Hand-over after my visit to a start-up that will lend firefighting robots to rural and industrial brigades. Crews are being hurt at tank farms, collapsing sheds and flooded streets, where someone still has to carry the branch forward. The start-up wants a radio-controlled, battery-driven wheeled robot that also floats and carries a remotely aimed water monitor, fed by hoses trailing behind it. Three brigades expect the first ones next summer. Their reports will change details, so those must be easy to alter. Volume is 40 a year.

**Transport**
- Trailer space: 1.75 m long, 1.6 m wide, 1.45 m high.
- Empty mass: 350 kg at most.

**Driving**
- 270 kg of gear on its deck on land; it swims without that load.
- 12 km/h on the flat, and short 30-degree banks fully loaded.
- All wheels keep bearing with one on a 150 mm kerb, and nothing grounds on that kerb.
- One charge: 1 km hauling hose (about 500 N of drag), then an hour of aiming. Their chargers give 48 V, 20 A.

**Water**
- Up to two hoses with 3 inch NH couplings, at up to 14 bar.
- 4,000 L/min with 8 bar at the nozzle, at every aim. The jet must never push the robot over. It need not fire while afloat.
- Aim 80 degrees to either side, and from 40 degrees down to 80 up.
- Brigades must be able to fit their own 2.5 inch NH nozzles.

**When things go wrong**
- With a dead battery, the crew must still aim, shut off the water and tow it out.
- A person beside it must be able to stop all motion at once.
- It stands outdoors in frost, so it must drain within five minutes.
- Brigade workshops will service it, and should not have to open the floating body to reach the running gear.

# The design

**1. Start from the jet and the bank**

- I size the waterway for 4,500 L/min. At 8 bar it leaves at about 40 m/s, so recoil is 0.075 m³/s × 1,000 × 40 = 3 kN.
- I estimate 381 kg: hull 78, electrics 54, pods 133, wheels 66, deck and manifold 30, monitor 20. With 270 kg of gear that is 651 kg.
- A 30-degree bank asks 651 × 9.81 × 0.5 × 0.305 / 2 = 487 N m a side. Soft ground at 10 % rolling drag adds about 84.
- Turning on the spot, loaded, at a friction of 0.8, asks 0.8 × 6,390 × 0.457 / 1.156 × 0.305 = 616 N m a side. This sizes the drive.

**2. Keep four wheels down without springs**

A rigid frame lifts a wheel at the first kerb. Four sprung arms would need eight or more wet joints. I put two wheels on each side pod and let each pod rock 10 degrees either way on one pivot. Inside the hull, 110 mm levers and a balance bar hold the deck at the pods' mean angle. With one wheel 150 mm up, its pod pitches 9.4 degrees, so each pivot moves only 4.7.

The trunnion is 304 stainless, 60 mm outside and 36 inside, in bronze bushes. Half the loaded weight acts 192 mm outside the outer bush: 3.2 kN × 192 mm / 18,500 mm³ = 33 MPa. Turning on the spot adds 0.8 × 1.6 kN × 914 mm − 2.0 kN × 192 mm = 786 N m sideways, which makes 54 MPa in all. That leaves room for shocks.

**3. One motor a side, so that the gripping wheel gets the torque**

Four hub motors would sit lowest in the water, and a lifted wheel would waste its own. Each pod instead has one 4.5 kW motor, a 20:1 gearbox and two chains from 15 to 28 teeth, 37.3:1 in all.

- At 90 % efficiency, 8.6 N m gives 289 N m a side continuously, and 20 N m gives 670 for short efforts.
- If one wheel takes all of it, its chain pulls 670 / 0.0709 = 9.5 kN against a breaking load of 44.
- The gearbox sees 20 × 20 = 400 N m, its rating.
- 5,000 rpm gives 134 rpm at the wheels, or 15.4 km/h.

The chains run in oil in a sealed case on the pod's hull side. Turning an idler's round cover to another of eight positions tightens its chain.

**4. Float on the hull and the tyres**

A moulded tub needs a mould before the brigades have reported. Folded and welded 5052 sheet changes with a new cutting file. Below its rim the hull displaces about 290 L, the tyres 180 and the pods with their chain cases 75. That is 545 L against 381 kg. The deck load would push the rim under water, which the brief allows for.

The deck is 20 mm 6061, pocketed from below to a 5 mm skin between ribs. With 270 kg at its middle it sees about 32 MPa.

**5. Send the recoil through both aiming axes**

A short outlet beside the tilt joint would put the jet 64 mm off the pan axis: 3 kN × 0.064 m = 192 N m, against the pan drive's 56. The pipe therefore loops out and back, so that the jet crosses both axes. The motors then work only against weight and the joints' friction.

- Pan: 2.2 N m × 58 × 0.44 = 56 N m, at 24 degrees a second.
- Tilt: 4.2 N m × 58 × 0.44 = 107 N m, at 10 degrees a second.

The worms' 4.4-degree lead holds the aim without brakes. A knob on each worm aims by hand.

A level jet tips the empty robot at 3,740 N × 0.457 / 0.934 = 1.8 kN. Ballast would add to a mass already over the limit, and outriggers would have to be set by someone at the fire. The controller throttles the valve instead: to 1.2 kN when level, with full flow from 35 degrees up. A tilt sensor shuts the valve if the hull heels or rears.

**6. Turning joints under 14 bar**

Pressure pushes each joint apart with 1.4 MPa × 7,270 mm² = 10.2 kN, or 270 N on each of 38 polymer balls. These do not rust, and they are softer than the aluminium races. Two O-rings seal, and a PTFE band keeps metal off metal. Pan and tilt share balls, worm, worm wheel, seals and band.

The loop is 96 mm outside and 83 inside, so 14 bar gives a hoop stress of 1.4 × 41.5 / 6.5 = 9 MPa. A sprung baffle in the nozzle opens with the flow, and a sliding sleeve changes jet to fog.

**7. Power, stopping and cables**

Four 12 V, 38 Ah sealed lead batteries give 48 V and 1.8 kWh. They deliver 450 A for seconds, and the drives take 280. Lithium would be lighter, but its protection circuit could trip at such a peak.

A red button on each pod cuts both contactor and monitor supply, and applies the spring brakes. A single one on the right pod would be 1.2 m away across the deck from the left. The two are wired in series, so that either stops everything. Pod cables pass through the hollow trunnions, which only rock, so no slip rings are needed. The monitor's two leads hang in slack loops for the whole pan.

**8. Making 40 a year**

- Hull, pod skins, chain cases: 5052, laser-cut, folded, welded or riveted, powder coated.
- Pod walls and deck: 6061 plate, laser-cut, then routed and drilled.
- Manifold, loop, swivel housings, elbow: A356 sand castings, machined at joints. Their curved or branching passages would take many welds as fabrications.
- Pivot and axle housings, riser: turned 6061, anodised. Nozzle body: turned 6061, left bare.
- Axles: turned S355. Sprockets: hardened C45.
- Worms: hardened 420 stainless. Worm wheels: phosphor bronze, hobbed with a throat so that the teeth bear along lines.
- Keypad box: PA12, printed, because brigades will want other sockets.
- Bought: motors, gearboxes, brakes, chains, wheels, bearings, seals, aiming motors, valve actuator, motor controllers. The two circuit boards are our own.

**9. Assembly and service**

1. Weld and coat the hull. Fit pivots, levers and balance bar.
2. Build each pod: axles, gearbox, motor, idlers, chains, case, controller, roof and skin.
3. Hang each pod on its trunnion with two dowels and six M8 screws, reached behind the side cover. It comes off with the hull shut.
4. Fit batteries and electronics, then the lid.
5. Build the monitor on its deck plate. Put each worm wheel in before screwing its worm in endwise.
6. Bolt the deck down on four posts. Fit hose and wheels.

**10. Check against the brief**

- Trailer space: met. 1,534 mm long (about 1,580 with pods fully rocked), 1,410 wide, 1,309 high with the nozzle upright.
- 350 kg: missed, at an estimated 381. The lead batteries alone weigh 50. A lithium pack must replace them, of 50 − 31 = 19 kg less what the limiter below adds, with protection that passes 280 A and heating for charging in frost; the robot then tips at 1.7 kN. Whether so light a pack holds the 0.4 + 0.5 = 0.9 kWh of one charge must be checked once the limiter's mass is known.
- 270 kg on deck: to be tested; the stresses worked out are low. That in the 8 mm pod walls, which welding softens round their doublers, must still be worked out.
- 12 km/h: met. Gearing gives 15.4, and 10 % drag asks 639 × 0.305 / 2 = 97 N m a side, loaded, against 289.
- 30-degree bank: torque suffices, 570 against 670 N m. Grip, tipping and motor heat are to be tested.
- 150 mm kerb: met. The lowest point, under the axles, is about 185 mm up.
- Floating: to be tested for trim and steering. The reserve is about 165 kg.
- One charge: to be tested. Driving takes about (500 + 370 N) × 1 km / 0.6 = 0.4 kWh, and the hour at most 24 V × 20 A = 0.5.
- 4,000 L/min: missed below 35 degrees up; a level jet gets about 2,400. Above that, to be tested with both hoses. More when level would take ballast or outriggers; will this do for the start-up?
- Never pushed over: missed when the crew aims by hand with a dead battery, since nothing then throttles the jet. Otherwise to be tested; the valve needs 90 / 15 = 6 s to shut, too slow once the robot tips. A limiter worked by water pressure and set by the tilt joint must do the throttling, at a pressure loss still to be worked out. It must also allow for slopes, where the robot tips sooner and which the tilt joint does not sense, and suit the brigades' own nozzles: at the 4.6 bar that holds ours to 1.2 kN, a 50 mm bore pushes with 2 × 0.46 MPa × 1,960 mm² = 1.8 kN.
- Aim: 90 degrees each way, 45 down to 90 up. Met upwards. Missed ahead: the tilt joint is 318 mm above the lid and 452 mm behind its front edge, so the jet's middle strikes the lid below atan (318 / 452) = 35 degrees down, and its underside from about 30. Missed over the pods, where the nozzle stays 15 degrees up. A higher monitor would clear both, but tips sooner; may the robot turn towards low targets, and back away from near ones, instead?
- 14 bar: to be tested on every casting, since porosity may leak.
- Nozzle thread: met, male 2.5 inch NH. Hose threads: right in size, but missed, since both inlets are male and so is the end of a hose laid from the pump. Female swivels must replace the inlet couplings. 48 V charging: not shown. 20 A is 20 / 38 = 0.53 A per Ah, and many AGM batteries allow only about 0.3, so their maker's limit must be checked; the lithium pack's charging current and voltage must be checked against the brigades' chargers. Our own nozzle is thread-locked, so changing it is a workshop job.
- Dead battery: shut-off met, by ten turns of a knob. Aiming by hand is to be tested, since each knob also turns its motor. For towing by the stern pin the brakes latch off by hand, under hatches held by three knobs each; bolts would need a 10 mm spanner. Towing is to be tested, with up to 651 × 9.81 × (0.5 + 0.087) = 3.7 kN on a bank.
- Stop buttons: within reach from both sides; each is 705 − 493 = 212 mm in from its own. Stopping at once isn't shown: from 15.4 km/h the tyres slide about 4.3² / (2 × 0.8 × 9.81) = 1.2 m on the flat, and farther downhill. A safe top speed near people must be set from braking tests.
- Draining: to be tested; I estimate two minutes with valve open, nozzle down and plug out.
- Service with the hull shut: met for wheels, axles, chains and motors; missed for the pivots, levers and balance bar fastened inside it, for which the deck must come off first. Outside, they would meet mud and kerbs; may the hull be opened for these?
- Tank farms: not shown. Radiant heat on tyres, cables and keypad box, and sparks in fuel vapour, must be worked out before release.
- Known weak spots: the aiming motors' driver chips have no heat sink and would shut down in a long stall; the monitor board must get heat sinks for them. The balls' life under full pressure is unproven. If they give way, 10.2 kN throws the monitor's head off, so an endurance run and a burst test must clear them first.

The model below doesn't have the limiter, the lithium pack, the female swivels or the heat sinks yet. I hold back its release for these, for the ball tests, and for the sums on the pod walls and on heat and vapour at tank farms. Whether this leaves time for next summer is open until all of them have dates.

design.py (build123d, millimetres) builds the pieces and their assembly, and ends with product, the parts list, where each made piece names the folder of its shop programs. Part 1 of 5:

FILE: design.py
"""Amphibious firefighting robot: a floating hull between two rocking, chain-driven wheel pods, with an electric water monitor on its deck."""

import functools
import math

from build123d import *


# ---------------------------------------------------------------- plane geometry


def sin(angle):
    return math.sin(math.radians(angle))


def cos(angle):
    return math.cos(math.radians(angle))


def polar(radius, angle, centre=(0, 0)):
    return (centre[0] + radius * cos(angle), centre[1] + radius * sin(angle))


def ring(radius, count, first=0, centre=(0, 0)):
    return [polar(radius, first + 360 * k / count, centre) for k in range(count)]


def grid(xs, ys):
    return [(x, y) for x in xs for y in ys]


def both(*values):
    return [sign * v for v in values for sign in (-1, 1)]


def mirrored(half):
    """A run of corners, followed by its mirror image about the upright axis."""
    return [*half, *[(-p[0], *p[1:]) for p in reversed(half) if p[0]]]


def along(a, b, distance, left=0):
    way = (Vector(*b[:2]) - Vector(*a[:2])).normalized()
    return (a[0] + way.X * distance - way.Y * left, a[1] + way.Y * distance + way.X * left)


def shifted(points, by, closed=False):
    """The same run of corners, moved square to its left."""
    out = []
    for k, p in enumerate(points):
        legs = [(points[k - 1], p)] * (closed or k > 0) + [(p, points[(k + 1) % len(points)])] * (closed or k < len(points) - 1)
        ways = [(Vector(*b[:2]) - Vector(*a[:2])).normalized() for a, b in legs]
        mitre = (ways[0] + ways[-1]) * (by / (1 + ways[0].dot(ways[-1])))
        out.append((p[0] - mitre.Y, p[1] + mitre.X))
    return out


def corner_run(points):
    """Lines (start, end) and arcs (start, middle, end) round closed corners. A corner's third number is a radius, or a chamfer if negative."""
    corners = []
    for k, p in enumerate(points):
        here, size = Vector(*p[:2]), p[2] if len(p) > 2 else 0
        back, on = ((Vector(*q[:2]) - here).normalized() for q in (points[k - 1], points[(k + 1) % len(points)]))
        half = back.get_angle(on) / 2
        if size > 0:
            leg = size * cos(half) / sin(half)
            corners.append((here + back * leg, here + (back + on).normalized() * (size / sin(half) - size), here + on * leg))
        else:
            corners.append((here - back * size, here - on * size))
    run = [part for k, corner in enumerate(corners) for part in (corner, (corner[-1], corners[(k + 1) % len(corners)][0]))]
    return [part for part in run if (part[0] - part[-1]).length > 1e-5]


def outline(points, plane=Plane.XY):
    """A sketch inside closed corners."""
    if sum(a[0] * b[1] - a[1] * b[0] for a, b in zip(points, [*points[1:], points[0]])) < 0:
        points = points[::-1]
    return plane * Face(Wire([Edge.make_line(*part) if len(part) == 2 else Edge.make_three_point_arc(*part) for part in corner_run(points)]))


def box_outline(x0, x1, y0, y1, radius=0, plane=Plane.XY):
    return outline([(x0, y0, radius), (x1, y0, radius), (x1, y1, radius), (x0, y1, radius)], plane)


def half_section(profile, plane=Plane.XY):
    """The sketch of a round piece about the plane's normal, from corners (diameter, height)."""
    return outline([(p[0] / 2, *p[1:]) for p in profile], Plane(plane.origin, plane.x_dir, -plane.y_dir))


def strip(points, thickness, plane=Plane.XY):
    """The edge of a folded sheet that lies to the left of the points, bent at an inside radius of 1.25 thicknesses."""
    radius, far = 1.25 * thickness, shifted(points, thickness)
    turns = [0, *[math.copysign(1, (b[0] - a[0]) * (c[1] - b[1]) - (b[1] - a[1]) * (c[0] - b[0])) for a, b, c in zip(points, points[1:], points[2:])], 0]
    near = [(*p[:2], turn and radius + thickness * (turn > 0)) for p, turn in zip(points, turns)]
    return outline(near + [(*p, turn and radius + thickness * (turn < 0)) for p, turn in zip(far, turns)][::-1], plane)


def tube_profile(outer, inner, length, edge=0):
    return [(inner, 0, -edge), (outer, 0, -edge), (outer, length, -edge), (inner, length, -edge)]


def groove(diameter, floor, start, end):
    return [(diameter, start), (floor, start), (floor, end), (diameter, end)]


def facing(origin, way, x=None):
    return Plane(origin=origin, x_dir=x, z_dir=way) if x else Plane(origin=origin, z_dir=way)


# ---------------------------------------------------------------- standard sizes

PITCH = {3: 0.5, 4: 0.7, 5: 0.8, 6: 1, 8: 1.25, 10: 1.5, 12: 1.75, 20: 2.5}
CLEAR = {3: 3.4, 4: 4.5, 5: 5.5, 6: 6.6, 8: 9, 10: 11, 12: 13.5}
CAP_HEAD = {4: (7, 3), 5: (8.5, 4), 6: (10, 5), 8: (13, 6), 10: (16, 8), 12: (18, 10)}  # ISO 4762: head, key
BUTTON_HEAD = {3: (5.7, 1.65, 2), 4: (7.6, 2.2, 2.5), 5: (9.5, 2.75, 3), 6: (10.5, 3.3, 4)}  # ISO 7380: head, height, key
HEXAGON = {5: (8, 3.5, 4.7), 6: (10, 4, 5.2), 8: (13, 5.3, 6.8), 10: (16, 6.4, 8.4), 12: (18, 7.5, 10.8), 20: (30, 12.5, 18)}  # flats, bolt head, nut
CLINCH = {4: (5.4, 7.9, 2), 5: (6.4, 8.7, 2), 6: (8.7, 11, 4)}  # hole, body, height
LOCK_NUT = {5: 6.2, 6: 7, 8: 9.2, 10: 11.4, 12: 14.4}  # ISO 7040: height
RIVET_HOLE, PANEL_THREAD, PANEL_HOLE, FINE_PITCH = 4.1, 22, 22.5, 1.5
FACE_GROOVE, FACE_GROOVE_DEPTH, FLANGE_SEAL, AXLE_FLANGE_SEAL = 4, 2.3, 99, 114  # the groove for an O-ring of 3 mm in a flange, and the bores of these rings
DOWEL_D, DOWEL_L, DOWEL_SEAT, PILOT_H, PILOT_PLAY = 6, 16, 10, 3, 0.2
GASKET_SHEET, GASKET_T = 1.2, 1  # as cut, and as squeezed
DRIVE_PLAY = 0.2  # across a square or tang that slides into the output of a bought drive
NH_OUTLET, NH_OUTLET_PITCH = 77.9, 3.387  # 2.5 inch NH hose thread
NH_INLET, NH_INLET_PITCH = 92, 4.233  # 3 inch NH hose thread

# ---------------------------------------------------------------- axes

TYRE_R, TYRE_W, WHEEL_X, AXLE_Y = 305, 254, 578, 457
PIVOT_Z, MOTOR_Z, ROCK = 330, 492, 10  # heights of the pods' pivot and motor, and the rocking angle
PAN_Y, PAN_Z, PAN_POSE, PAN_HALF = 85, 930, -35, 90
TILT_Y, TILT_Z, TILT_POSE, TILT_DOWN, TILT_UP = 200, 934, 45, -45, 90
SLEEVE_TRAVEL, BAFFLE_TRAVEL, FLAP_OPEN = 25, 13, 60

# ---------------------------------------------------------------- hull

HULL_X, HULL_Y, HULL_FLOOR, HULL_T = 345, 710, 250, 4
RIM_Z, RIM_T, RIM_X, RIM_Y = 556, 10, 405, 762
HULL_LINE = [(-HULL_Y, RIM_Z), (-HULL_Y, 380), (-595, HULL_FLOOR)]  # the raked bow and stern
FLOOR_Z, INSIDE_X = HULL_FLOOR + HULL_T, HULL_X - HULL_T
BULKHEAD_Y, BULKHEAD_T, DOUBLER_T, PIVOT_DOUBLER_T, BOSS_H = 150, 8, 10, 12, 21
SNIPE = 30  # off the bulkheads' lower corners: the torch reaches the pivot doublers' ends, and bilge water runs past them to the drain
RAIL, RAIL_Z, LID_TOP, LID_T = 25, RIM_Z + RIM_T + 2.5, 616, 3
LID_X, LID_Y, RAIL_TOP, RAIL_MID = RIM_X - RAIL, RIM_Y - RAIL, RAIL_Z + RAIL, RAIL_Z + RAIL / 2
END_BOLTS, END_SCREWS, SIDE_BOLTS, SIDE_SCREWS = both(49, 178, 351), both(92, 277), both(140, 435, 610), [0, *both(180, 350, 520, 690)]
DECK_Z, DECK_T, DECK_HALF, POST_SPAN = 624, 20, 230, 190
POST_YS = [PAN_Y - POST_SPAN, PAN_Y + POST_SPAN]
LID_SCREWS = grid(END_SCREWS, both(RIM_Y - RAIL / 2)) + grid(both(RIM_X - RAIL / 2), SIDE_SCREWS)
POSTS, CORNER_STUDS = grid(both(RIM_X - RAIL / 2), POST_YS), grid(both(RIM_X - RAIL / 2), both(RIM_Y - RAIL / 2))
DECK_POCKETS, POCKET_R, DECK_SKIN = [*[(135, 370, *ys) for ys in ((-200, -87), (-57, 57), (87, 200))], (-105, 105, 135, 200)], 12, 5
LID_RIVET_Y, LID_RIVETS = 614, range(-256, 257, 128)
RIB, RIB_T, RIB_L, RIB_GAUGE = 20, 3, 600, 11.5  # the angles that these rivets hold under the lid
DECK_SOCKET, DRAIN, DRAIN_BOSS_H = (-185, -40), (0, -90), 12
DRAIN_BOSS = [(PANEL_THREAD, 0), (46, 0), (46, DRAIN_BOSS_H, -1), (PANEL_THREAD, DRAIN_BOSS_H)]
STERN_Z, ISOLATOR_X, VENT_X, TOW_BOLTS, TOW_T, TOW_LUG_Z, TOW_LUG_T, TOW_EYE = 520, -200, -120, both(65), 10, 502, 20, 32
TOW_PIN = [(0, -38), (12, -38, -1), (12, 0), (26, 0, -0.5), (26, 3), (16, 3), (16, 22), (30, 22, -1), (30, 30, -3), (0, 30)]  # its neck takes a 16 mm rope or shackle
BATTERY, BATTERY_X, BATTERY_Y, BATTERY_POST, TRAY_T, BATTERY_ROD_X = (197, 165, 170), 98.5, 297, (70, 55), 2, 235
SHELF_Y, SHELF_Z, SHELF_T, SHELF_FEET = -495, FLOOR_Z + BOSS_H, 5, grid(both(290), both(70))  # the electronics plate
UNITS = {"Drive fuse": (both(272), 24, 80, 30), "Contactor": ([-220], 70, 100, 105), "Charge fuse": ([-168], 24, 80, 30), "Main fuse": ([-130], 40, 110, 45), "Busbar": ([-60], 36, 110, 35),
         "Converter fuse": ([-20], 24, 80, 30), "Converter": ([40], 76, 120, 34), "Monitor relay": ([101], 34, 80, 50)}  # places along x, width, length, height
VEHICLE_BOARD_X, VEHICLE_BOARD, VEHICLE_BOARD_HOLES, BOARD_T = 190, (130, 90), grid(both(60), both(40)), 1.6
VEHICLE_PLUGS = {"supply": (-54, 22), "monitor": (-54, -22), "left pod": (-40, 36), "right pod": (42, 36), "stop": (56, 22), "relay": (56, 0), "contactor": (56, -22)}

# ---------------------------------------------------------------- rocking pivots and their linkage

PIVOT_D, PIVOT_BOLTS, TRUNNION_BOLT_R, TRUNNION_HEX, CABLE_BORE = 60, ring(60, 8, 22.5), 43, 52, 36
TRUNNION_BOLTS = ring(TRUNNION_BOLT_R, 6)
TRUNNION_DOWELS, TRUNNION_DOWEL_D, TRUNNION_DOWEL_L, TRUNNION_DOWEL_SEAT = ring(TRUNNION_BOLT_R, 2, 90), 8, 14, 8  # they carry the pod's torque; the wall's doubler keeps them in
PIVOT_PILOT, TRUNNION_PILOT, PIVOT_IN, PIVOT_OUT, PIVOT_SEAL_AT, V_RING_D, V_RING_W = 84, 50, -65, 55, -11, 100, 9
LEVER_X, LEVER_T, LEVER_ARM, LEVER_END, LINK, ROD_END_W = 256.7, 20, 110, 16, 150, 16
LINK_X, BAR_Y, BAR_Z = LEVER_X - ROD_END_W / 2, LEVER_ARM + ROD_END_W / 2, PIVOT_Z + LINK
PIVOT_HOUSING = [(68, PIVOT_IN, -0.5), (PIVOT_PILOT - 0.05, PIVOT_IN, -1), *groove(PIVOT_PILOT - 0.05, 79.2, PIVOT_SEAL_AT - 2, PIVOT_SEAL_AT + 2), (PIVOT_PILOT - 0.05, 0), (142, 0, -1), (142, 12, -1),
                 (V_RING_D, 12, 1.5), (V_RING_D, PIVOT_OUT, -1), (68, PIVOT_OUT, -0.5), (68, PIVOT_OUT - 28), (60.6, PIVOT_OUT - 28, -1), (60.6, PIVOT_IN + 28, -1), (68, PIVOT_IN + 28)]
PIVOT_BUSH = [(PIVOT_D + 0.14, -3, -0.8), (78, -3, -0.3), (78, 0), (68.09, 0), (68.09, 27, -0.8), (PIVOT_D + 0.14, 27, -0.8)]
TRUNNION = [(CABLE_BORE, -172, -2), (50, -172, -1.2), *groove(50, 47.6, -161, -158)[:3], (PIVOT_D, -158, -1), *groove(PIVOT_D, 55.4, -77, -73), (PIVOT_D, -12), (116, -12, -0.5), (116, -7, -0.5), (112, -7), (112, 0, -0.5),
            (TRUNNION_PILOT - 0.05, 0), (TRUNNION_PILOT - 0.05, 7, -1), (CABLE_BORE, 7, -2)]
BALANCE_D, BALANCE_SEAT, BALANCE_HALF, COLLAR_W = 32, 38, BULKHEAD_Y + BULKHEAD_T - 0.2, 16
BALANCE_SHAFT = [(0, -BALANCE_HALF), (BALANCE_D - 0.05, -BALANCE_HALF, -1), (BALANCE_D - 0.05, BALANCE_HALF, -1), (0, BALANCE_HALF)]
BALANCE_BUSH = [(BALANCE_D + 0.08, 0, -0.5), (BALANCE_SEAT + 0.08, 0, -0.8), (BALANCE_SEAT + 0.08, LEVER_T), (46, LEVER_T), (46, BULKHEAD_Y - BAR_Y, -0.5), (BALANCE_D + 0.08, BULKHEAD_Y - BAR_Y, -0.5)]
BUFFER_X, BUFFER_Y, BUFFER_H, STOP_D, STOP_L = 384, 413, 20, 32, 47  # buffers under the hull's rim, and the posts on the pods that meet them
STOP_RISE = RIM_Z - BUFFER_H - STOP_D / 2 - PIVOT_Z
STOP_AT = polar(math.hypot(BUFFER_Y, STOP_RISE), math.degrees(math.atan2(STOP_RISE, BUFFER_Y)) - ROCK, (0, PIVOT_Z))
STOP_POST = [(0, 0), (STOP_D, 0, -1), (STOP_D, STOP_L, -1), (0, STOP_L)]
TRUNNION_CABLES = [(6, -7, 10), (-6, -7, 10), (-6, 7, 8), (6, 7, 7)]  # two power cables, the pod cable, and the stop or charging cable: place in the bore, and diameter
DECK_POST, FLOOR_BOSS = tube_profile(24, CLEAR[10], DECK_Z - RAIL_TOP, 0.5), tube_profile(32, 8, BOSS_H, 0.5)
TIE_STUD = [(0, -38), (10, -38, -1), (10, 0), (24, 0, -0.5), (24, 4), (16, 4), (16, 11), (30, 11, -1), (30, 19, -3), (0, 19)]

# ---------------------------------------------------------------- pods

POD_IN, POD_OUT, WALL_T, SKIN_T, FRAME_T, FLANGE = 415, 695, 8, 2, 4, 26
WALL_OUT, SKIN_IN = POD_IN + WALL_T, POD_OUT - SKIN_T
LINER_W, POD_DRAIN_Y = SKIN_IN - FRAME_T - WALL_OUT, 70
WALL_POCKET, WALL_SKIN = (-170, 235, 572, 812), 3
POD_END, POD_TOP, POD_CREST, POD_SHOULDER, POD_LIP = 725, 850, 520, 760, 602
ROOF = [(POD_END, POD_LIP), (POD_END, POD_SHOULDER), (POD_CREST, POD_TOP)]
ARCH = [(125, HULL_FLOOR), (135, 400), (278, 606), (500, 680), (POD_END, POD_LIP)]
FLANGE_FOOT, LIP_TAB = POD_LIP + 18, POD_LIP + 28  # where the roof's flanges begin, and where the liner's tab ends behind the lip
RIVET_INSET, RIVET_PITCH = 12, 140
END_RIVETS = [(POD_END - RIVET_INSET, z) for z in (632, 727)] + [along(ROOF[1], ROOF[2], s, RIVET_INSET) for s in (28, 116, 204)]
TOP_RIVETS = [((k - 3.5) * RIVET_PITCH, POD_TOP - RIVET_INSET) for k in range(8)]
ROOF_RIVETS = mirrored(END_RIVETS) + TOP_RIVETS
ARCH_RIVETS = mirrored([(0, HULL_FLOOR + RIVET_INSET), *[along(ARCH[k], ARCH[k + 1], s, RIVET_INSET) for k, s in ((0, 50), (1, 15), (1, 120), (1, 225), (2, 105), (2, 200), (3, 5), (3, 105))]])
COVER_Y, COVER_TOP, COVER_KNEE, COVER_FOOT = 328, 828, 650, HULL_FLOOR + 20
COVER = mirrored([(103, COVER_FOOT), (112, 408), (263, 626), (COVER_Y, COVER_KNEE), (COVER_Y, COVER_TOP)])
COVER_SCREWS = mirrored([(0, COVER_TOP - 12), (141, COVER_TOP - 12), (282, COVER_TOP - 12), (COVER_Y - 13, 770), (COVER_Y - 13, 685), (282, 647), *[along(COVER[1], COVER[2], s, 13) for s in (235, 135, 10)], (88, COVER_FOOT + 10), (0, COVER_FOOT + 10)])
HATCH_X, HATCH_Y, HATCH, HATCH_OPENING = 548, 213, (224, 410), (150, 366)
HATCH_KNOBS, FOAM_T, FOAM_SET = [*grid([90], both(132)), (-93, 0)], 3, 2  # knobs, so that a dead robot's brakes are reached without a spanner
SHELL_X, SHELL_W = (WALL_OUT + SKIN_IN) / 2, SKIN_IN - WALL_OUT
TOP_PANEL, TOP_Z, TOP_PANEL_RIVETS = (244, 1020), POD_TOP + SKIN_T, grid((-104, 0, 104), [436])
ROOF_WINDOWS = [(-110, 110, 12, 408), (-95, 95, 452, 498)]  # under the top panel
PANEL, PANEL_AT = (160, 186), 116
PANEL_SCREWS, PANEL_OPENING = grid(both(70), (-83, 0, 83)) + grid([0], both(83)), (*both(PANEL[0] / 2 - 20), *both(PANEL[1] / 2 - 20), 8)
LIP_BOLTS, LIP_BOLT_Z = (-108, 0, 108), 618
STOP_BUTTON, ANTENNA, CHARGE_PORT = (493, 470), (597, 478), (503, 805)
SHELF_SCREWS, RADIO_SCREWS, CLEAT_SCREWS = grid((-380, -325, -251, -199), [759]), grid((350, 397), [759]), [(458, 655), (491, 660)]
CONTROLLER, CONTROLLER_AT, CONTROLLER_HOLES = (150, 180, 62), (520, -290, 742), grid(both(55), both(75))

# ---------------------------------------------------------------- wheel drives

GEARBOX_RATIO, DRIVE_TEETH, WHEEL_TEETH, IDLER_TEETH, MOTOR_RPM = 20, 15, 28, 10, 5000
CHAIN_PITCH, ROLLER_D, CHAIN_PLATE, CHAIN_GAP, CHAIN_SIDE, TOOTH_W, CHAIN_LINKS = 15.875, 10.16, 14.7, 7.94, 6, 7.3, 84  # ISO 10190, size 525
SPROCKET_X, SPROCKET_L, AXLE_D, AXLE_HEX, GEARBOX_SHAFT = 386.5, 34, 35, 30, 32
ROW, ROW_BACK = (SPROCKET_L - TOOTH_W) / 2, SPROCKET_L / 2 - TOOTH_W  # the middle and the inner face of a row of teeth
DRIVE_R, WHEEL_R, IDLER_R = (CHAIN_PITCH / 2 / sin(180 / teeth) for teeth in (DRIVE_TEETH, WHEEL_TEETH, IDLER_TEETH))
CHAIN_SPAN = math.hypot(AXLE_Y, MOTOR_Z - TYRE_R)
CHAIN_FALL, CHAIN_SPREAD = math.degrees(math.atan2(MOTOR_Z - TYRE_R, AXLE_Y)), math.degrees(math.asin((WHEEL_R - DRIVE_R) / CHAIN_SPAN))
CASE_X, CASE_T, CASE_FLANGE_T, CASE_ROOM = 354, 3, 5, 16
CASE_FACE = POD_IN - GASKET_T - CASE_FLANGE_T
# An idler sprocket stands off the centre of a round cover in the pod's wall. Bolted on in another of its eight positions, it takes up as much as 10 mm of chain.
IDLER_BORE, IDLER_W, IDLER_THROW, IDLER_PHASE, IDLER_HOLE, IDLER_COVER, IDLER_T, IDLER_BOLT_R, IDLER_ROOM = 15, 11, 25, 11.25, 96, 134, 8, 57, 44
LOWER_STRAND = [polar(r, -90 - CHAIN_FALL - CHAIN_SPREAD, c) for r, c in ((DRIVE_R, (0, MOTOR_Z)), (WHEEL_R, (AXLE_Y, TYRE_R)))]
IDLER_AT = along(*LOWER_STRAND, 255, IDLER_THROW * cos(IDLER_PHASE) - IDLER_R - 0.1)
IDLER_ANGLE = IDLER_PHASE - 90 - CHAIN_FALL - CHAIN_SPREAD
AXLE_BOLTS, GEARBOX_BOLTS, MOTOR_BOLTS, BRAKE_BOLTS, WHEEL_STUDS = ring(51, 6), ring(50, 4, 45), ring(73, 4, 45), ring(52, 3, 90), ring(114.3 / 2, 5)
GEARBOX_L, MOTOR_L, BRAKE_L, MOTOR_D, MOTOR_SHAFT = 110, 122, 30, 200, 22
CONTROLLER_STUDS, MOTOR_STUDS, MOTOR_STUD_Z = range(-52, 53, 26), (-26, 0, 26), 45
OIL_PLUG, OIL_PITCH, OIL_PORTS = 10, 1, [(130, 482), *grid(both(AXLE_Y), [TYRE_R - WHEEL_R - 9])]  # a filler for half a litre, and a drain under each axle
AXLE_PILOT, INNER_BEARING_X, OUTER_BEARING_X, SEAL_X, HUB_T = 82, 419, 523, 544, 12
AXLE_X, HUB_EDGE = SPROCKET_X - SPROCKET_L / 2, 16
BEARING_SEAT = 71.97  # N7 for a 6207
AXLE_HOUSING = [(BEARING_SEAT, -7, -0.5), (AXLE_PILOT - 0.05, -7, -1), (AXLE_PILOT - 0.05, 0), (130, 0, -1), (130, 14, -1), (88, 14, 3), (88, 133, -1), (BEARING_SEAT, 133, -1), (BEARING_SEAT, 100), (64, 100, -0.5), (64, 13, -0.5), (BEARING_SEAT, 13)]
AXLE = [(0, 0.5), (AXLE_D - 0.01, 0.5, -1), (AXLE_D - 0.01, 170.5), (45, 170.5, -1), (45, 196.5), (40, 196.5), (40, 215, -1), (0, 215)]
LONG_SPACER, SHORT_SPACER = tube_profile(44, AXLE_D + 0.3, 87, 0.5), tube_profile(44, AXLE_D + 0.3, INNER_BEARING_X - AXLE_X - SPROCKET_L, 0.5)
WHEEL_SPROCKET = [(AXLE_HEX - 0.5, -17), (58, -17, -1), (58, ROW_BACK, 2), (2 * WHEEL_R + 8, ROW_BACK, -1), (2 * WHEEL_R + 8, 17, -1), (AXLE_HEX - 0.5, 17)]
DRIVE_SPROCKET = [(GEARBOX_SHAFT + 0.02, -17, -0.5), (2 * DRIVE_R + 8, -17, -1), *groove(2 * DRIVE_R + 8, 58, -ROW_BACK, ROW_BACK), (2 * DRIVE_R + 8, 17, -1), (GEARBOX_SHAFT + 0.02, 17, -0.5)]
IDLER_SEATS = {row: SPROCKET_X + row * ROW + IDLER_W / 2 - WALL_OUT - GASKET_T for row in (1, -1)}  # the shoulder behind the idler of the outer and of the inner chain
IDLER_POSTS = {row: [(0, seat - IDLER_W + 0.5), (IDLER_BORE - 0.02, seat - IDLER_W + 0.5, -0.5), (IDLER_BORE - 0.02, seat), (20, seat), (20, seat + 2), (30, seat + 2, -1), (30, -6.5), (36, -6.5, -0.5), (36, 0), (30, 0), (30, IDLER_T, -1), (0, IDLER_T)]
               for row, seat in IDLER_SEATS.items()}
TYRE_RIBS = 24

# ---------------------------------------------------------------- manifold

FOOT_Z, FOOT_H, FOOT_BOLTS, POT_BOLTS = DECK_Z + DECK_T, 36, ring(103, 6, 15), ring(72, 4)  # screwed from below
FOOT = [(110, 0, -1), (250, 0, 15), (250, FOOT_H, 15), (110, FOOT_H, -1)]
POT_Z, NECK_Z, INLET_Z, VALVE_Z, VALVE_X, VALVE_EARS = FOOT_Z + FOOT_H, 822, 760, 803, -90, both(46)
POT_DRAIN_R, POT_DRAIN_ANGLE, POT_DRAIN_Z, POT_DRAIN_BOSS, POT_DRAIN_THREAD, POT_DRAIN_L = 87, 45, POT_Z + 15, 22, 12, 44  # a plug level with the pot's floor empties it against frost
WATERWAY, PIPE_D, RISER_BOLTS, RISER_DOWEL = 83, 96, ring(71, 6, 30), [(71, 0)]
INLET_AT, INLET_SPLAY, INLET_BORE, INLET_SEAT, BARREL_D, BARREL_L = (88, -240), 10, 84, 42, 120, 150
CAP_AT, CAP_LEAN, CAP_RISE, SIDE_PORT, PORT_BORE, PORT_BOLTS = 70, 18, 88, (138, -110), 44, ring(29, 4, 45)
# Two hardened pins lie across each inlet, in a groove of its coupling. The bore is wider there, so that the O-ring passes their holes untouched
LOCK_AT, LOCK_X, LOCK_D, LOCK_L, INLET_MOUTH, INLET_MOUTH_L, INLET_SEAL_AT, LEAD_IN = 10, 41, 8, 60, 86, 19.3, -25, 1
INLET_COUPLING = [(65, -30, -1), (83.9, -30, -1), *groove(83.9, 79.2, INLET_SEAL_AT - 2, INLET_SEAL_AT + 2), (83.9, -19), (INLET_MOUTH - 0.1, -19, -0.3),
                  *groove(INLET_MOUTH - 0.1, 2 * LOCK_X - LOCK_D - 0.2, -LOCK_AT - LOCK_D / 2 - 0.1, -LOCK_AT + LOCK_D / 2 + 0.1), (INLET_MOUTH - 0.1, 0),
                  (104, 0, -1), (104, 35, -3), (84, 35), (84, 43), (NH_INLET, 43), (NH_INLET, 70, -3), (65, 70, -1)]
PORT_SPIGOT = [(0, -12), (43.9, -12, -1), *groove(43.9, 39.2, -8, -4), (43.9, 0)]
INLET_CAP = [*PORT_SPIGOT, (72, 0), (72, 6), (84, 10), (84, 26, -3), (46, 26), (46, 34, -2), (0, 34)]
SIDE_COVER = [*PORT_SPIGOT, (84, 0, -0.5), (84, 11, 5), (0, 11)]
VALVE_DISC_D, VALVE_DISC_T, VALVE_SEAT_D, VALVE_SEAT_L = 82.8, 20, 89, 31
VALVE_STEM, VALVE_TAIL, VALVE_HEX, VALVE_HEX_AT, VALVE_HEX_END, VALVE_SQUARE, VALVE_SQUARE_L, VALVE_RATIO = 14, 11, 12, 20, 41, 11, 14, 40  # the square is to ISO 5211
VALVE_SHAFT = [(0, -106), (VALVE_STEM - 0.05, -106, -0.5), *groove(VALVE_STEM - 0.05, 10.8, -78, -75.4), (VALVE_STEM - 0.05, VALVE_HEX_END, -0.5), (VALVE_TAIL - 0.05, VALVE_HEX_END), (VALVE_TAIL - 0.05, 54, -0.8), (0, 54)]

# ---------------------------------------------------------------- swivels: heights from the ball race, their inside

BALL_D, BALLS, RACE_D, RACE_R, SPIGOT_D, SWIVEL_BORE, NOSE_BORE, SEAL_LAND = 10, 38, 124.2, 5.1, 124, 124.4, 96.2, 95.5
BUSH_SEAT, BUSH_SLIP, BUSH_PLAY = 90, 0.15, 0.3  # the PTFE band slips onto the spigot and runs in the housing, where it loses 0.2 of its play at 40 C
MODULE, GEAR_TEETH, GEAR_W, GEAR_SEAT, WORM_PITCH_D, WORM_LEAD, HELIX, BACKLASH = 2, 58, 16, 100, 26, 6.3, 4.4, 0.15
GEAR_PITCH_D = MODULE * GEAR_TEETH / cos(HELIX)
GEAR_HUB_D, GEAR_RIM_D, GEAR_RIM_W, GEAR_THROAT_D, GEAR_THROAT_R = 108, 122.4, 14, 120.4, 15  # the rim is hollowed round the worm
HOB_PITCH_D = WORM_PITCH_D + 1  # a hob a little larger than the worm crowns the teeth, for the end play of the ball race
WORM_X, WORM_Z, WORM_BOSS, WORM_BORE, WORM_THREAD, WORM_BEARING, WORM_SCREWS, MOTOR_SLOT = -71.2, 23, 62, 32, 22, 48, ring(21.5, 4, 45), 6
SEAL_ZS, BUSH_Z, PAN_MOUTH, PAN_NECK, TILT_MOUTH, TILT_END, TILT_X, WORM_SLOPE = (39, 47), 52.5, -50, 102, -14, 73, 64, 7
PLUG_ANGLES, PLUG_R, BOX_PAD, BOX_SCREWS = (-90, -47), 81, -103, (-8, 26)
TILT_PILOT, EAR_T, SENSOR_R, SENSOR_Z, SENSOR_THREAD = 92, 14, 74, 78, 12
# Pan ends where a screw's dog point meets one of two pins in a groove of the riser; tilt, where one of two lugs on the elbow meets a screw's head.
PAN_STOP_Z, PAN_STOP_GROOVE, PAN_STOP_FLOOR, PAN_PIN_D, PAN_PIN_L, PAN_PIN_R, DOG_D, DOG_L, DOG_R, DOG_SCREW_L = -21, 12, 112, 8, 14, 61.5, 8.5, 6.3, 56.5, 20
PAN_STOP_ANGLES = [90 + side * (PAN_HALF + math.degrees(math.asin((PAN_PIN_D + DOG_D + 0.1) / 2 / (DOG_R + 0.5)))) for side in (-1, 1)]
TILT_STOP_R, TILT_STOP_ANGLE, TILT_LUG_X, TILT_LUG_T = 76, 203, 37, 10.5
TILT_STOP = [polar(TILT_STOP_R, TILT_STOP_ANGLE + 90 + WORM_SLOPE)]


def race(diameter, way):
    """The ball groove in a face of that diameter: way is 1 in a bore, -1 on a spigot."""
    return [(diameter, -RACE_R), (RACE_D + 2 * way * RACE_R, -RACE_R, BALL_D / 2), (RACE_D + 2 * way * RACE_R, RACE_R, BALL_D / 2), (diameter, RACE_R)]


SPIGOT = [*race(SPIGOT_D, -1), (SPIGOT_D, 9, -0.5), (GEAR_HUB_D, 9), (GEAR_HUB_D, 15), (GEAR_SEAT - 0.08, 15), (GEAR_SEAT - 0.08, 31, -0.8), (SEAL_LAND, 31),
          *[p for z in SEAL_ZS for p in groove(SEAL_LAND, 91.4, z - 2, z + 2)], (SEAL_LAND, 52, -0.8), (BUSH_SEAT, 52), (BUSH_SEAT, 68, -0.8), (WATERWAY, 68, -0.5)]
SOCKET = [(WATERWAY, 69), (NOSE_BORE, 69), (NOSE_BORE, 32, -1.5), (SWIVEL_BORE, 32), *race(SWIVEL_BORE, 1)[::-1]]
RISER_FOOT = NECK_Z - PAN_Z
RISER = [(WATERWAY, RISER_FOOT - PILOT_H, -0.5), (VALVE_SEAT_D - PILOT_PLAY, RISER_FOOT - PILOT_H, -0.5), (VALVE_SEAT_D - PILOT_PLAY, RISER_FOOT), (160, RISER_FOOT, -1), (160, RISER_FOOT + 20, -2), (SPIGOT_D, RISER_FOOT + 20),
         *groove(SPIGOT_D, PAN_STOP_FLOOR, PAN_STOP_Z - PAN_STOP_GROOVE / 2, PAN_STOP_Z + PAN_STOP_GROOVE / 2), *SPIGOT]
PAN_SHELL = [(142, PAN_MOUTH), (146, -29, 3), (153, -26, 3), (153, -16, 3), (147, -13, 3), (147, 45, 3), (154, 48, 3), (154, 57, 3), (144, 60, 2.5), (146, 69, 4), (128, 78, 4), (124, 84, 4), (100, 95, 5), (PIPE_D, PAN_NECK)]
TILT_SHELL = [(146, TILT_MOUTH), (146, 14, 5), (140, 20, 5), (140, TILT_END + PILOT_H)]
SWIVEL_BUSH, GEAR_STEP = tube_profile(NOSE_BORE - BUSH_PLAY, BUSH_SEAT + BUSH_SLIP, 16, 0.6), (GEAR_W - GEAR_RIM_W) / 2
WORM_WHEEL = [(GEAR_SEAT, 0, -0.4), (GEAR_HUB_D, 0), (GEAR_HUB_D + 2 * GEAR_STEP, GEAR_STEP), (GEAR_RIM_D, GEAR_STEP, -0.4),
              (GEAR_RIM_D, GEAR_W - GEAR_STEP, -0.4), (GEAR_HUB_D + 2 * GEAR_STEP, GEAR_W - GEAR_STEP), (GEAR_HUB_D, GEAR_W), (GEAR_SEAT, GEAR_W, -0.4)]
WORM = [(0, -92), (11.97, -92, -0.5), (11.97, -WORM_BEARING), (17, -WORM_BEARING), (17, -WORM_THREAD), (30, -WORM_THREAD), (30, WORM_THREAD), (17, WORM_THREAD), (17, WORM_BEARING), (11.97, WORM_BEARING), (11.97, 67, -0.5), (0, 67)]
WORM_CAP = [(12.4, -1), (26, -1), (26, -3.8), (31.9, -3.8, -0.4), (31.9, 0), (54, 0), (54, 6, -1), (12.4, 6)]
KNOB_AT, KNOB_L, KNOB_SOCKET, EXTENSION_L = 72, 30, 20, 209
KNOB = [(12.1, 0, -0.5), (66, 0, -2), (70, 10), (70, KNOB_L, -1.5), (62.4, KNOB_L), (62.4, KNOB_L - 2), (12.1, KNOB_L - 2)]
EXTENSION = [(12.1, 0), (22, 0, -0.5), (22, 24), (18, 28), (18, EXTENSION_L, -0.5), (12, EXTENSION_L), (12, EXTENSION_L + KNOB_SOCKET, -0.5), (0, EXTENSION_L + KNOB_SOCKET), (0, 22), (12.1, 22)]

# ---------------------------------------------------------------- loop, handle and keypad box

LOOP_Z, LOOP_RISE, LOOP_REACH, TIGHT_BEND, WIDE_BEND, LOOP_FLANGE_T = PAN_Z + PAN_NECK, 57, 192, 52, 115, 12
LOOP_FACE, LOOP_FALL = TILT_X + TILT_END, LOOP_Z + LOOP_RISE - TILT_Z
LOOP_WAY, LOOP_BOLT_R, EAR_R = 180 - math.degrees(math.atan2(LOOP_FALL, TILT_Y)), 79, 11  # where the pipe leaves its flange, and the four ears that straddle it
LOOP_BOLTS, LOOP_DOWEL, SEAM_D = ring(LOOP_BOLT_R, 4, LOOP_WAY + 45), [polar(62, LOOP_WAY + 180)], 2.4
PAD_Z, HANDLE_Z, HANDLE_SCREWS, HANDLE_T, HANDLE_D, GRIP_L = 1139, 1190, both(24), 15, 20, 108
LOOP_PAD = (-11, 122, -33, 33, 5)  # the handle's pad: x and y from and to, and its corners
STAY_Y, STAY_Z, STAY_T = -58, 1083, 4
STAY_DROP = STAY_Z - TILT_Z + WORM_X / cos(WORM_SLOPE) - (TILT_Y - STAY_Y + STAY_T / 2) * sin(WORM_SLOPE) / cos(WORM_SLOPE)
BOX_Z, BOX_X, BOX_Y, BOX_WALL, BOX_DEPTH = 1008, (-187, -70), (-32, 160), 3, 83
BOX_LINE = [(BOX_Y[0], 0), (BOX_Y[1], 0), (BOX_Y[1], 100), (125, 130), (60, 130), (BOX_Y[0], 71)]
BOX_MID, BOX_FRONT, BOX_LID_SCREWS, BOX_SCREW_Z, BOX_KEY_HOLE = sum(BOX_X) / 2, 146, (0, 128), 4, 12
SOCKET_THREAD, SOCKET_L = 16, 45
BOX_SOCKETS = dict(zip(("supply", "valve", "tilt", "nozzle", "pan", "pressure"), ((-152, -16), (-152, -40), (-152, -64), (-128, -64), (-128, -40), (-128, -16))))  # x and z in the front wall
BOX_BACK, BOX_SEAL_Z, BOX_SEAL_T, BOX_SEAL_GAP, BOX_SEAL_W = 8, 8, 5, 2.2, 3
MONITOR_BOARD, MONITOR_BOARD_HOLES, MONITOR_BOARD_AT, KEYPAD_PLUG = (84, 140), grid(both(37), (-65, 10, 65)), (BOX_MID + 3, 64, 14), (34, -28)
MONITOR_PLUGS = dict(zip(BOX_SOCKETS, [(0, -50), *grid([-9.5], range(-26, 47, 24)), (14, 54)]))  # on top of the board

# ---------------------------------------------------------------- nozzle: heights from the tilt axis

ELBOW_R, ELBOW_D, NOZZLE_AT, SPIDER_AT, BUMPER_AT, NOZZLE_LIP, NOZZLE_TIP = 50, 94, 100, 258, 293, 329, 375
SLEEVE_SEAL, BAFFLE_AT, THROAT_AT = NOZZLE_LIP - 17, NOZZLE_LIP - 23, NOZZLE_LIP - 9
SPIDER_T, SPIDER_D, SPIDER_BORE, SPIDER_HUB, SPIDER_ARM, THROAT_THREAD, THROAT_PITCH, THROAT_THREAD_AT = 18, 80, 76, 34, 5, 85, 2, 298
OUTLET = [(WATERWAY, ELBOW_R), (ELBOW_D, ELBOW_R), (ELBOW_D, 62), (84, 88), (84, 94), (72.5, 94), (72.5, NOZZLE_AT), (NH_OUTLET, NOZZLE_AT), (NH_OUTLET, 125.4, -2), (65, 125.4), (65, 90), (WATERWAY, 58)]
NOZZLE_BODY = [(NH_OUTLET, NOZZLE_AT), (100, NOZZLE_AT, -2), (100, 210), (96, 210), *groove(96, 91.4, SLEEVE_SEAL - 2, SLEEVE_SEAL + 2), (96, THROAT_AT - 0.3, -1), (THROAT_THREAD, THROAT_AT - 0.3),
               *groove(THROAT_THREAD, THROAT_THREAD + 1, THROAT_THREAD_AT - 2, THROAT_THREAD_AT - 7)[:3], (SPIDER_D, THROAT_THREAD_AT - 7, -0.5), (SPIDER_D, SPIDER_AT), (SPIDER_BORE, SPIDER_AT), (SPIDER_BORE, 212), (73, 202),
               (73, 142), (65, 133), (65, 128), (79, 128), (79, 121), (NH_OUTLET, 121)]
THROAT_RING = [(SPIDER_BORE, SPIDER_AT + SPIDER_T), (SPIDER_D - 0.1, SPIDER_AT + SPIDER_T, -0.5), (SPIDER_D - 0.1, THROAT_THREAD_AT), (THROAT_THREAD, THROAT_THREAD_AT, -1.3), *groove(THROAT_THREAD, 82, THROAT_AT - 4, THROAT_AT)[:3],
               (95.9, THROAT_AT, -0.5), (95.9, NOZZLE_LIP, -1), (84, NOZZLE_LIP), (66, THROAT_AT), (66, THROAT_AT - 12)]
SLEEVE = [(96.2, 235, -1.5), (120, 235, -2), (120, 266), (130, 288), (130, BUMPER_AT), (122, BUMPER_AT), (122, BUMPER_AT + 73, -1), (116.2, BUMPER_AT + 73), (96.2, BUMPER_AT + 63)]
BUMPER = [(122.1, 0), (138, 0), (142, 54), (158, 54), (158, 60, 6), (142, 74), (122.1, 74)]
BUMPER_RIBS, FOG_TEETH = 14, 36
SPIDER = [(16.1, SPIDER_AT, -0.5), (SPIDER_D - 0.1, SPIDER_AT, -0.5), (SPIDER_D - 0.1, SPIDER_AT + SPIDER_T, -0.5), (26, SPIDER_AT + SPIDER_T), (26, SPIDER_AT + 32, -3), (16.1, SPIDER_AT + 32, -0.5)]
BAFFLE = [(d, BAFFLE_AT + z, *edge) for d, z, *edge in ((12, 0), (22, 0), (64, 13), (82, 22), (82, 32, -2), (12, 32))]
WEEP_HOLES, WEEP_D = ring(27, 3), 3  # with the nozzle lowered, they empty it and the loop past the shut baffle
BAFFLE_STEM = [(0, 130), (12, 130, -1.2), *groove(12, 9.5, 146, 150)[:3], (16, 150), (16, BAFFLE_AT), *groove(12, 9.5, BAFFLE_AT, BAFFLE_AT + 4)[1:], (12, BAFFLE_AT + 30, -1.2), (0, BAFFLE_AT + 30)]
SPRING_AT, SPRING_D, SPRING_WIRE = 150, 40, 7
SPRING_SEAT = [(12.2, SPRING_AT - 5), (42, SPRING_AT - 5, -1), (42, SPRING_AT), (24, SPRING_AT), (24, SPIDER_AT - BAFFLE_TRAVEL, -0.5), (16.2, SPIDER_AT - BAFFLE_TRAVEL), (16.2, SPRING_AT), (12.2, SPRING_AT)]
BODY_FLAT, SLEEVE_FLAT, ACTUATOR_SCREWS, ACTUATOR_H, ROD_Y, ROD_EYE = 48, 58, [(-10, 140), (10, 190)], 44, 68, 250


# ---------------------------------------------------------------- features


def drill(plane, spots, diameter, depth):
    """Holes that go in from the plane, against its normal."""
    with Locations(*[plane.location * Pos(*spot) for spot in spots]):
        Cylinder(diameter / 2, depth, align=(Align.CENTER, Align.CENTER, Align.MAX), mode=Mode.SUBTRACT)


def tap(plane, spots, size, depth):
    """Blind threads, drilled three pitches deeper."""
    drill(plane, spots, size, depth)
    drill(plane, spots, round(size - PITCH[size], 1), depth + 3 * PITCH[size])


def boss(plane, spots, diameter, height):
    """Round bosses that stand on the plane."""
    with Locations(*[plane.location * Pos(*spot) for spot in spots]):
        Cylinder(diameter / 2, height, align=(Align.CENTER, Align.CENTER, Align.MIN))


def turn(profile, plane=Plane.XY, mode=Mode.ADD):
    revolve(half_section(profile, plane), Axis(plane.origin, plane.z_dir), mode=mode)


def blend(piece, radius):
    """Rounds the corner where the last feature meets the piece."""
    fillet(piece.edges(Select.NEW), radius)


def countersink(spots):
    """For ISO 10642 M8, in the face at z = 0."""
    for spot in spots:
        turn([(0, 0), (18, 0), (0, 9)], Plane((*spot, 0)), Mode.SUBTRACT)


def face_groove(plane, bore):
    """For an O-ring of that bore, in the face."""
    turn(tube_profile(bore + 2 * FACE_GROOVE, bore, FACE_GROOVE_DEPTH), plane.offset(-FACE_GROOVE_DEPTH), Mode.SUBTRACT)


def lead_in(plane, diameter, size=LEAD_IN):
    """A cone of 30 degrees at the mouth of a bore, for an O-ring to pass."""
    depth = size * cos(30) / sin(30)
    turn([(0, 0), (diameter + 2 * size, 0), (diameter, -depth), (0, -depth)], plane, Mode.SUBTRACT)


def level(z):
    return Plane.XY.offset(z)


def under(z):
    """Looks down at height z; its y is the piece's -y."""
    return Plane((0, 0, z), (1, 0, 0), (0, 0, -1))


CENTRE = [(0, 0)]


def turned(profile):
    with BuildPart() as piece:
        turn(profile)
    return piece.part


def flat_ring(outer, inner, thickness, spots=(), hole=0):
    with BuildPart() as piece:
        boss(Plane.XY, CENTRE, outer, thickness)
        drill(level(thickness), CENTRE, inner, thickness)
        if spots:
            drill(level(thickness), spots, hole, thickness)
    return piece.part


# ---------------------------------------------------------------- hull


def make_hull_bottom():
    with BuildPart() as piece:
        extrude(strip(mirrored(HULL_LINE), HULL_T, Plane.YZ), INSIDE_X, both=True)
        stern = Plane.XZ.offset(HULL_Y)
        drill(stern, grid((ISOLATOR_X, VENT_X), [STERN_Z]), PANEL_HOLE, HULL_T)
        drill(stern, grid(TOW_BOLTS, [STERN_Z]), CLEAR[10], HULL_T)
        drill(level(FLOOR_Z), [DRAIN], PANEL_HOLE, HULL_T)
    return piece.part

def make_hull_side():
    with BuildPart() as piece:
        extrude(outline(mirrored([HULL_LINE[0], *[(*p, 2.25 * HULL_T) for p in HULL_LINE[1:]]])), HULL_T)
        pivot = Plane((0, PIVOT_Z, HULL_T))
        drill(pivot, CENTRE, PIVOT_PILOT + 4, HULL_T)
        drill(pivot, PIVOT_BOLTS, CLEAR[10], HULL_T)
    return piece.part


def make_hull_rim():
    with BuildPart() as piece:
        extrude(box_outline(-RIM_X, RIM_X, -RIM_Y, RIM_Y, 4), RIM_T)
        extrude(box_outline(10 - HULL_X, HULL_X - 10, 10 - HULL_Y, HULL_Y - 10, 20), RIM_T, mode=Mode.SUBTRACT)
        drill(level(RIM_T), LID_SCREWS, 6, RIM_T)
        drill(level(RIM_T), POSTS + CORNER_STUDS, 10, RIM_T)
        drill(level(RIM_T), grid(both(BUFFER_X), both(BUFFER_Y)), 8, RIM_T)
    return piece.part


def make_bulkhead():
    with BuildPart() as piece:
        extrude(outline(mirrored([(INSIDE_X, RIM_Z), (INSIDE_X, FLOOR_Z, -SNIPE)])), BULKHEAD_T)
        for side in (-1, 1):
            extrude(box_outline(side * 70, side * 270, 300, 490, 25), BULKHEAD_T, mode=Mode.SUBTRACT)
        drill(level(BULKHEAD_T), [(0, BAR_Z)], BALANCE_D + 0.25, BULKHEAD_T)
    return piece.part


def pivot_doubler_blank():
    with BuildPart() as piece:
        extrude(outline(mirrored([(BULKHEAD_Y, FLOOR_Z - PIVOT_Z), (BULKHEAD_Y, 80, 4)])), PIVOT_DOUBLER_T)
        drill(level(PIVOT_DOUBLER_T), CENTRE, PIVOT_PILOT, PIVOT_DOUBLER_T)
        drill(level(PIVOT_DOUBLER_T), PIVOT_BOLTS, 10, PIVOT_DOUBLER_T)
    return piece.part


def make_pivot_doubler():  # it stands on the floor and is seal-welded all round; under it the hull's seam is welded from outside
    with BuildPart() as piece:
        add(pivot_doubler_blank())
        lead_in(level(PIVOT_DOUBLER_T), PIVOT_PILOT)
    return piece.part


def make_tow_doubler():
    with BuildPart() as piece:
        extrude(box_outline(-95, 95, -26, RIM_Z - STERN_Z, 4), DOUBLER_T)
        drill(level(DOUBLER_T), grid(TOW_BOLTS, [0]), CLEAR[10], DOUBLER_T)
    return piece.part


def make_floor_boss():
    return turned([p[:2] if p[0] == 8 else p for p in FLOOR_BOSS])


def make_drain_boss():
    return turned(DRAIN_BOSS)


def make_lid():
    with BuildPart() as piece:
        extrude(strip([(LID_Y, RAIL_Z), (LID_Y, LID_TOP), (-LID_Y, LID_TOP), (-LID_Y, RAIL_Z)], LID_T, Plane.YZ), LID_X - LID_T, both=True)
        drill(Plane.XZ.offset(LID_Y), grid(END_BOLTS, [RAIL_MID]), CLEAR[6], 2 * LID_Y)
        drill(level(LID_TOP), grid(LID_RIVETS, both(LID_RIVET_Y)), RIVET_HOLE, LID_T)
        drill(level(LID_TOP), [DECK_SOCKET], PANEL_HOLE, LID_T)
    return piece.part


def make_lid_side():
    with BuildPart() as piece:
        extrude(outline(mirrored([(LID_Y, RAIL_Z), (LID_Y, LID_TOP, 2.25 * LID_T)])), LID_T)
        drill(level(LID_T), grid(SIDE_BOLTS, [RAIL_MID]), CLEAR[6], LID_T)
    return piece.part


def make_lid_rib():
    with BuildPart() as piece:
        extrude(outline([(0, 0), (RIB, 0), (RIB, RIB_T), (RIB_T, RIB_T), (RIB_T, RIB), (0, RIB)], Plane.YZ), RIB_L / 2, both=True)
        drill(level(RIB_T), grid(LID_RIVETS, [RIB_GAUGE]), RIVET_HOLE, RIB_T)
    return piece.part


def make_lid_gasket():
    with BuildPart() as piece:
        extrude(box_outline(-RIM_X, RIM_X, -RIM_Y, RIM_Y, 4), 3)
        extrude(box_outline(6 - LID_X, LID_X - 6, 6 - LID_Y, LID_Y - 6, 4), 3, mode=Mode.SUBTRACT)
        drill(level(3), LID_SCREWS, CLEAR[6], 3)
        drill(level(3), POSTS + CORNER_STUDS, CLEAR[10], 3)
    return piece.part


def rail(half, bolts, screws, studs):
    with BuildPart() as piece:
        Box(2 * half, RAIL, RAIL)
        drill(Plane.XZ.offset(RAIL / 2), grid(bolts, [0]), CLEAR[6], RAIL)
        drill(level(RAIL / 2), grid(screws, [0]), CLEAR[6], RAIL)
        drill(level(RAIL / 2), grid(studs, [0]), CLEAR[10], RAIL)
    return piece.part


def make_end_rail():
    return rail(RIM_X, END_BOLTS, END_SCREWS, both(RIM_X - RAIL / 2))


def make_side_rail():
    return rail(LID_Y, SIDE_BOLTS, SIDE_SCREWS, POST_YS)


def make_deck_post():
    return turned(DECK_POST)


def deck_blank():
    with BuildPart() as piece:
        extrude(box_outline(-RIM_X - 3, RIM_X + 3, -DECK_HALF, DECK_HALF, 12), DECK_T)
        drill(level(DECK_T), [(DECK_SOCKET[0], DECK_SOCKET[1] - PAN_Y)], 44, DECK_T)  # the monitor's plug comes up here
        drill(level(DECK_T), [(x, y - PAN_Y) for x, y in POSTS], CLEAR[10], DECK_T)
        drill(level(DECK_T), FOOT_BOLTS, CLEAR[8], DECK_T)
        countersink(FOOT_BOLTS)
    return piece.part


def make_deck_plate():
    with BuildPart() as piece:
        add(deck_blank())
        pockets = [box_outline(*pocket, POCKET_R, Plane.XY.rotated((0, 0, angle))) for pocket in DECK_POCKETS for angle in (0, 180)]
        extrude(pockets, DECK_T - DECK_SKIN, mode=Mode.SUBTRACT)  # from below
    return piece.part


def make_tie_stud():
    return turned(TIE_STUD)


def make_tow_pin():
    return turned(TOW_PIN)


def make_tow_plate():
    with BuildPart() as piece:
        extrude(box_outline(-82, 82, -20, 20, 12), TOW_T)
        drill(level(TOW_T), grid(TOW_BOLTS, [0]), CLEAR[10], TOW_T)
    return piece.part


def make_tow_lug():
    with BuildPart() as piece:
        extrude(outline(mirrored([(38, 0), (20, -TOW_EYE - 17, 16)])), TOW_LUG_T)
        drill(level(TOW_LUG_T), [(0, -TOW_EYE)], CLEAR[12], TOW_LUG_T)
    return piece.part


def make_battery_tray():
    x, y, rim = BATTERY_X + BATTERY[0] / 2 + 5, BATTERY[1] / 2 + 5, 30
    with BuildPart() as piece:
        extrude(strip([(-x, rim), (-x, 0), (x, 0), (x, rim)], TRAY_T, Plane.XZ), y - 2.25 * TRAY_T, both=True)
        extrude(strip([(-y, rim), (-y, 0), (y, 0), (y, rim)], TRAY_T, Plane.YZ), x - 2.25 * TRAY_T, both=True)
    return piece.part


def make_battery_bar():
    with BuildPart() as piece:
        extrude(box_outline(-BATTERY_ROD_X - 15, BATTERY_ROD_X + 15, -15, 15), 10)
        drill(level(10), grid(both(BATTERY_ROD_X), [0]), CLEAR[8], 10)
    return piece.part


def unit_holes(name):
    return grid([0], both(UNITS[name][2] / 2 + 9))


UNIT_SCREWS = [(x, y) for name, (xs, *_) in UNITS.items() for x in xs for _, y in unit_holes(name)]


def make_electronics_plate():
    with BuildPart() as piece:
        extrude(box_outline(-308, 308, -88, 88, 8), SHELF_T)
        drill(level(SHELF_T), SHELF_FEET, CLEAR[8], SHELF_T)
        drill(level(SHELF_T), UNIT_SCREWS, 5, SHELF_T)
        drill(Plane((VEHICLE_BOARD_X, 0, SHELF_T)), VEHICLE_BOARD_HOLES, 4.2, SHELF_T)
    return piece.part


def board(size, spots):
    with BuildPart() as piece:
        extrude(box_outline(-size[0] / 2, size[0] / 2, -size[1] / 2, size[1] / 2), BOARD_T)
        drill(level(BOARD_T), spots, 3.2, BOARD_T)
    return piece.part


def make_vehicle_board():
    return board(VEHICLE_BOARD, VEHICLE_BOARD_HOLES)


# ---------------------------------------------------------------- rocking pivots


def make_pivot_housing():
    with BuildPart() as piece:
        turn(PIVOT_HOUSING)
        drill(level(12), PIVOT_BOLTS, CLEAR[10], 12)
    return piece.part


def make_pivot_bush():
    return turned(PIVOT_BUSH)


def make_trunnion():
    with BuildPart() as piece:
        turn(TRUNNION)
        with BuildSketch(level(LEVER_X + LEVER_T - POD_IN)):  # the hexagon that drives the lever
            Circle(PIVOT_D)
            RegularPolygon((TRUNNION_HEX - 0.06) / 2, 6, major_radius=False, mode=Mode.SUBTRACT)
        extrude(amount=-LEVER_T, mode=Mode.SUBTRACT)
        drill(Plane.XY, TRUNNION_BOLTS, 8, 12)
        drill(Plane.XY, TRUNNION_DOWELS, TRUNNION_DOWEL_D, TRUNNION_DOWEL_SEAT)
        face_groove(Plane.XY, FLANGE_SEAL)
    return piece.part


def make_rocker_lever():
    with BuildPart() as piece:
        edge = [(-44, 44, 40), (20, 44, 40), (LEVER_ARM - 20, LEVER_END, 20), (LEVER_ARM + LEVER_END, LEVER_END, 15)]
        extrude(outline(edge + [(x, -y, r) for x, y, r in edge[::-1]]), LEVER_T)
        with BuildSketch():
            RegularPolygon(TRUNNION_HEX / 2, 6, major_radius=False)
        extrude(amount=LEVER_T, mode=Mode.SUBTRACT)
        drill(level(LEVER_T), [(LEVER_ARM, 0)], 12, LEVER_T)
    return piece.part


def make_balance_bar():
    with BuildPart() as piece:
        extrude(outline(mirrored([(50, -34), (LINK_X + 17, -16, 12), (LINK_X + 17, 16, 12), (50, 34)])), LEVER_T)
        drill(level(LEVER_T), CENTRE, BALANCE_SEAT, LEVER_T)
        drill(level(LEVER_T), grid(both(LINK_X), [0]), 12, LEVER_T)
    return piece.part


def make_balance_shaft():
    with BuildPart() as piece:
        turn(BALANCE_SHAFT)
        for end in (under(-BALANCE_HALF), level(BALANCE_HALF)):
            tap(end, CENTRE, 10, 24)
    return piece.part


def make_stop_post():
    return turned(STOP_POST)


def make_wall_doubler():
    with BuildPart() as piece:
        extrude(box_outline(-116, 116, -70, 96, 25), DOUBLER_T)
        drill(level(DOUBLER_T), CENTRE, TRUNNION_PILOT + 0.3, DOUBLER_T)
        drill(level(DOUBLER_T), TRUNNION_BOLTS, CLEAR[8], DOUBLER_T)
    return piece.part


def make_balance_bush():
    return turned(BALANCE_BUSH)


# ---------------------------------------------------------------- pods: flat pieces are drawn with x forward and y up


def lower_tangent(a, radius_a, b, radius_b):
    """The angle at which one line touches two circles from below."""
    return math.degrees(math.atan2(b[1] - a[1], b[0] - a[0]) - math.acos((radius_a - radius_b) / math.dist(a, b)))


def case_line(room):
    """One half of the chain case, from its ridge round the wheel's sprocket and the idler to its crotch, that far outside the chain's pitch line."""
    wheel, upper = (AXLE_Y, TYRE_R), 90 - CHAIN_FALL + CHAIN_SPREAD
    lower, inner = lower_tangent(IDLER_AT, IDLER_ROOM, wheel, WHEEL_R), lower_tangent((0, MOTOR_Z), DRIVE_R, IDLER_AT, IDLER_ROOM)
    step = (upper - lower) / 4
    corners = [polar((WHEEL_R + room) / cos(step / 2), upper - step * (k + 0.5), wheel) for k in range(4)]
    knee = polar((IDLER_ROOM + room) / cos((lower - inner) / 2), (lower + inner) / 2, IDLER_AT)
    return [(0, MOTOR_Z + (DRIVE_R + room) / sin(upper)), *corners, knee, (0, MOTOR_Z + (DRIVE_R + room) / sin(inner))]


def case_screws():
    line = case_line(CASE_ROOM + 11)
    return mirrored([*[along(line[0], line[1], s) for s in (65, 180, 295, 410)], *line[1:5], *[along(line[5], line[4], s) for s in (175, 50)], *[along(line[6], line[5], s) for s in (170, 50)]])


IDLER_SCREWS = mirrored(ring(IDLER_BOLT_R, 8, IDLER_ANGLE, IDLER_AT))
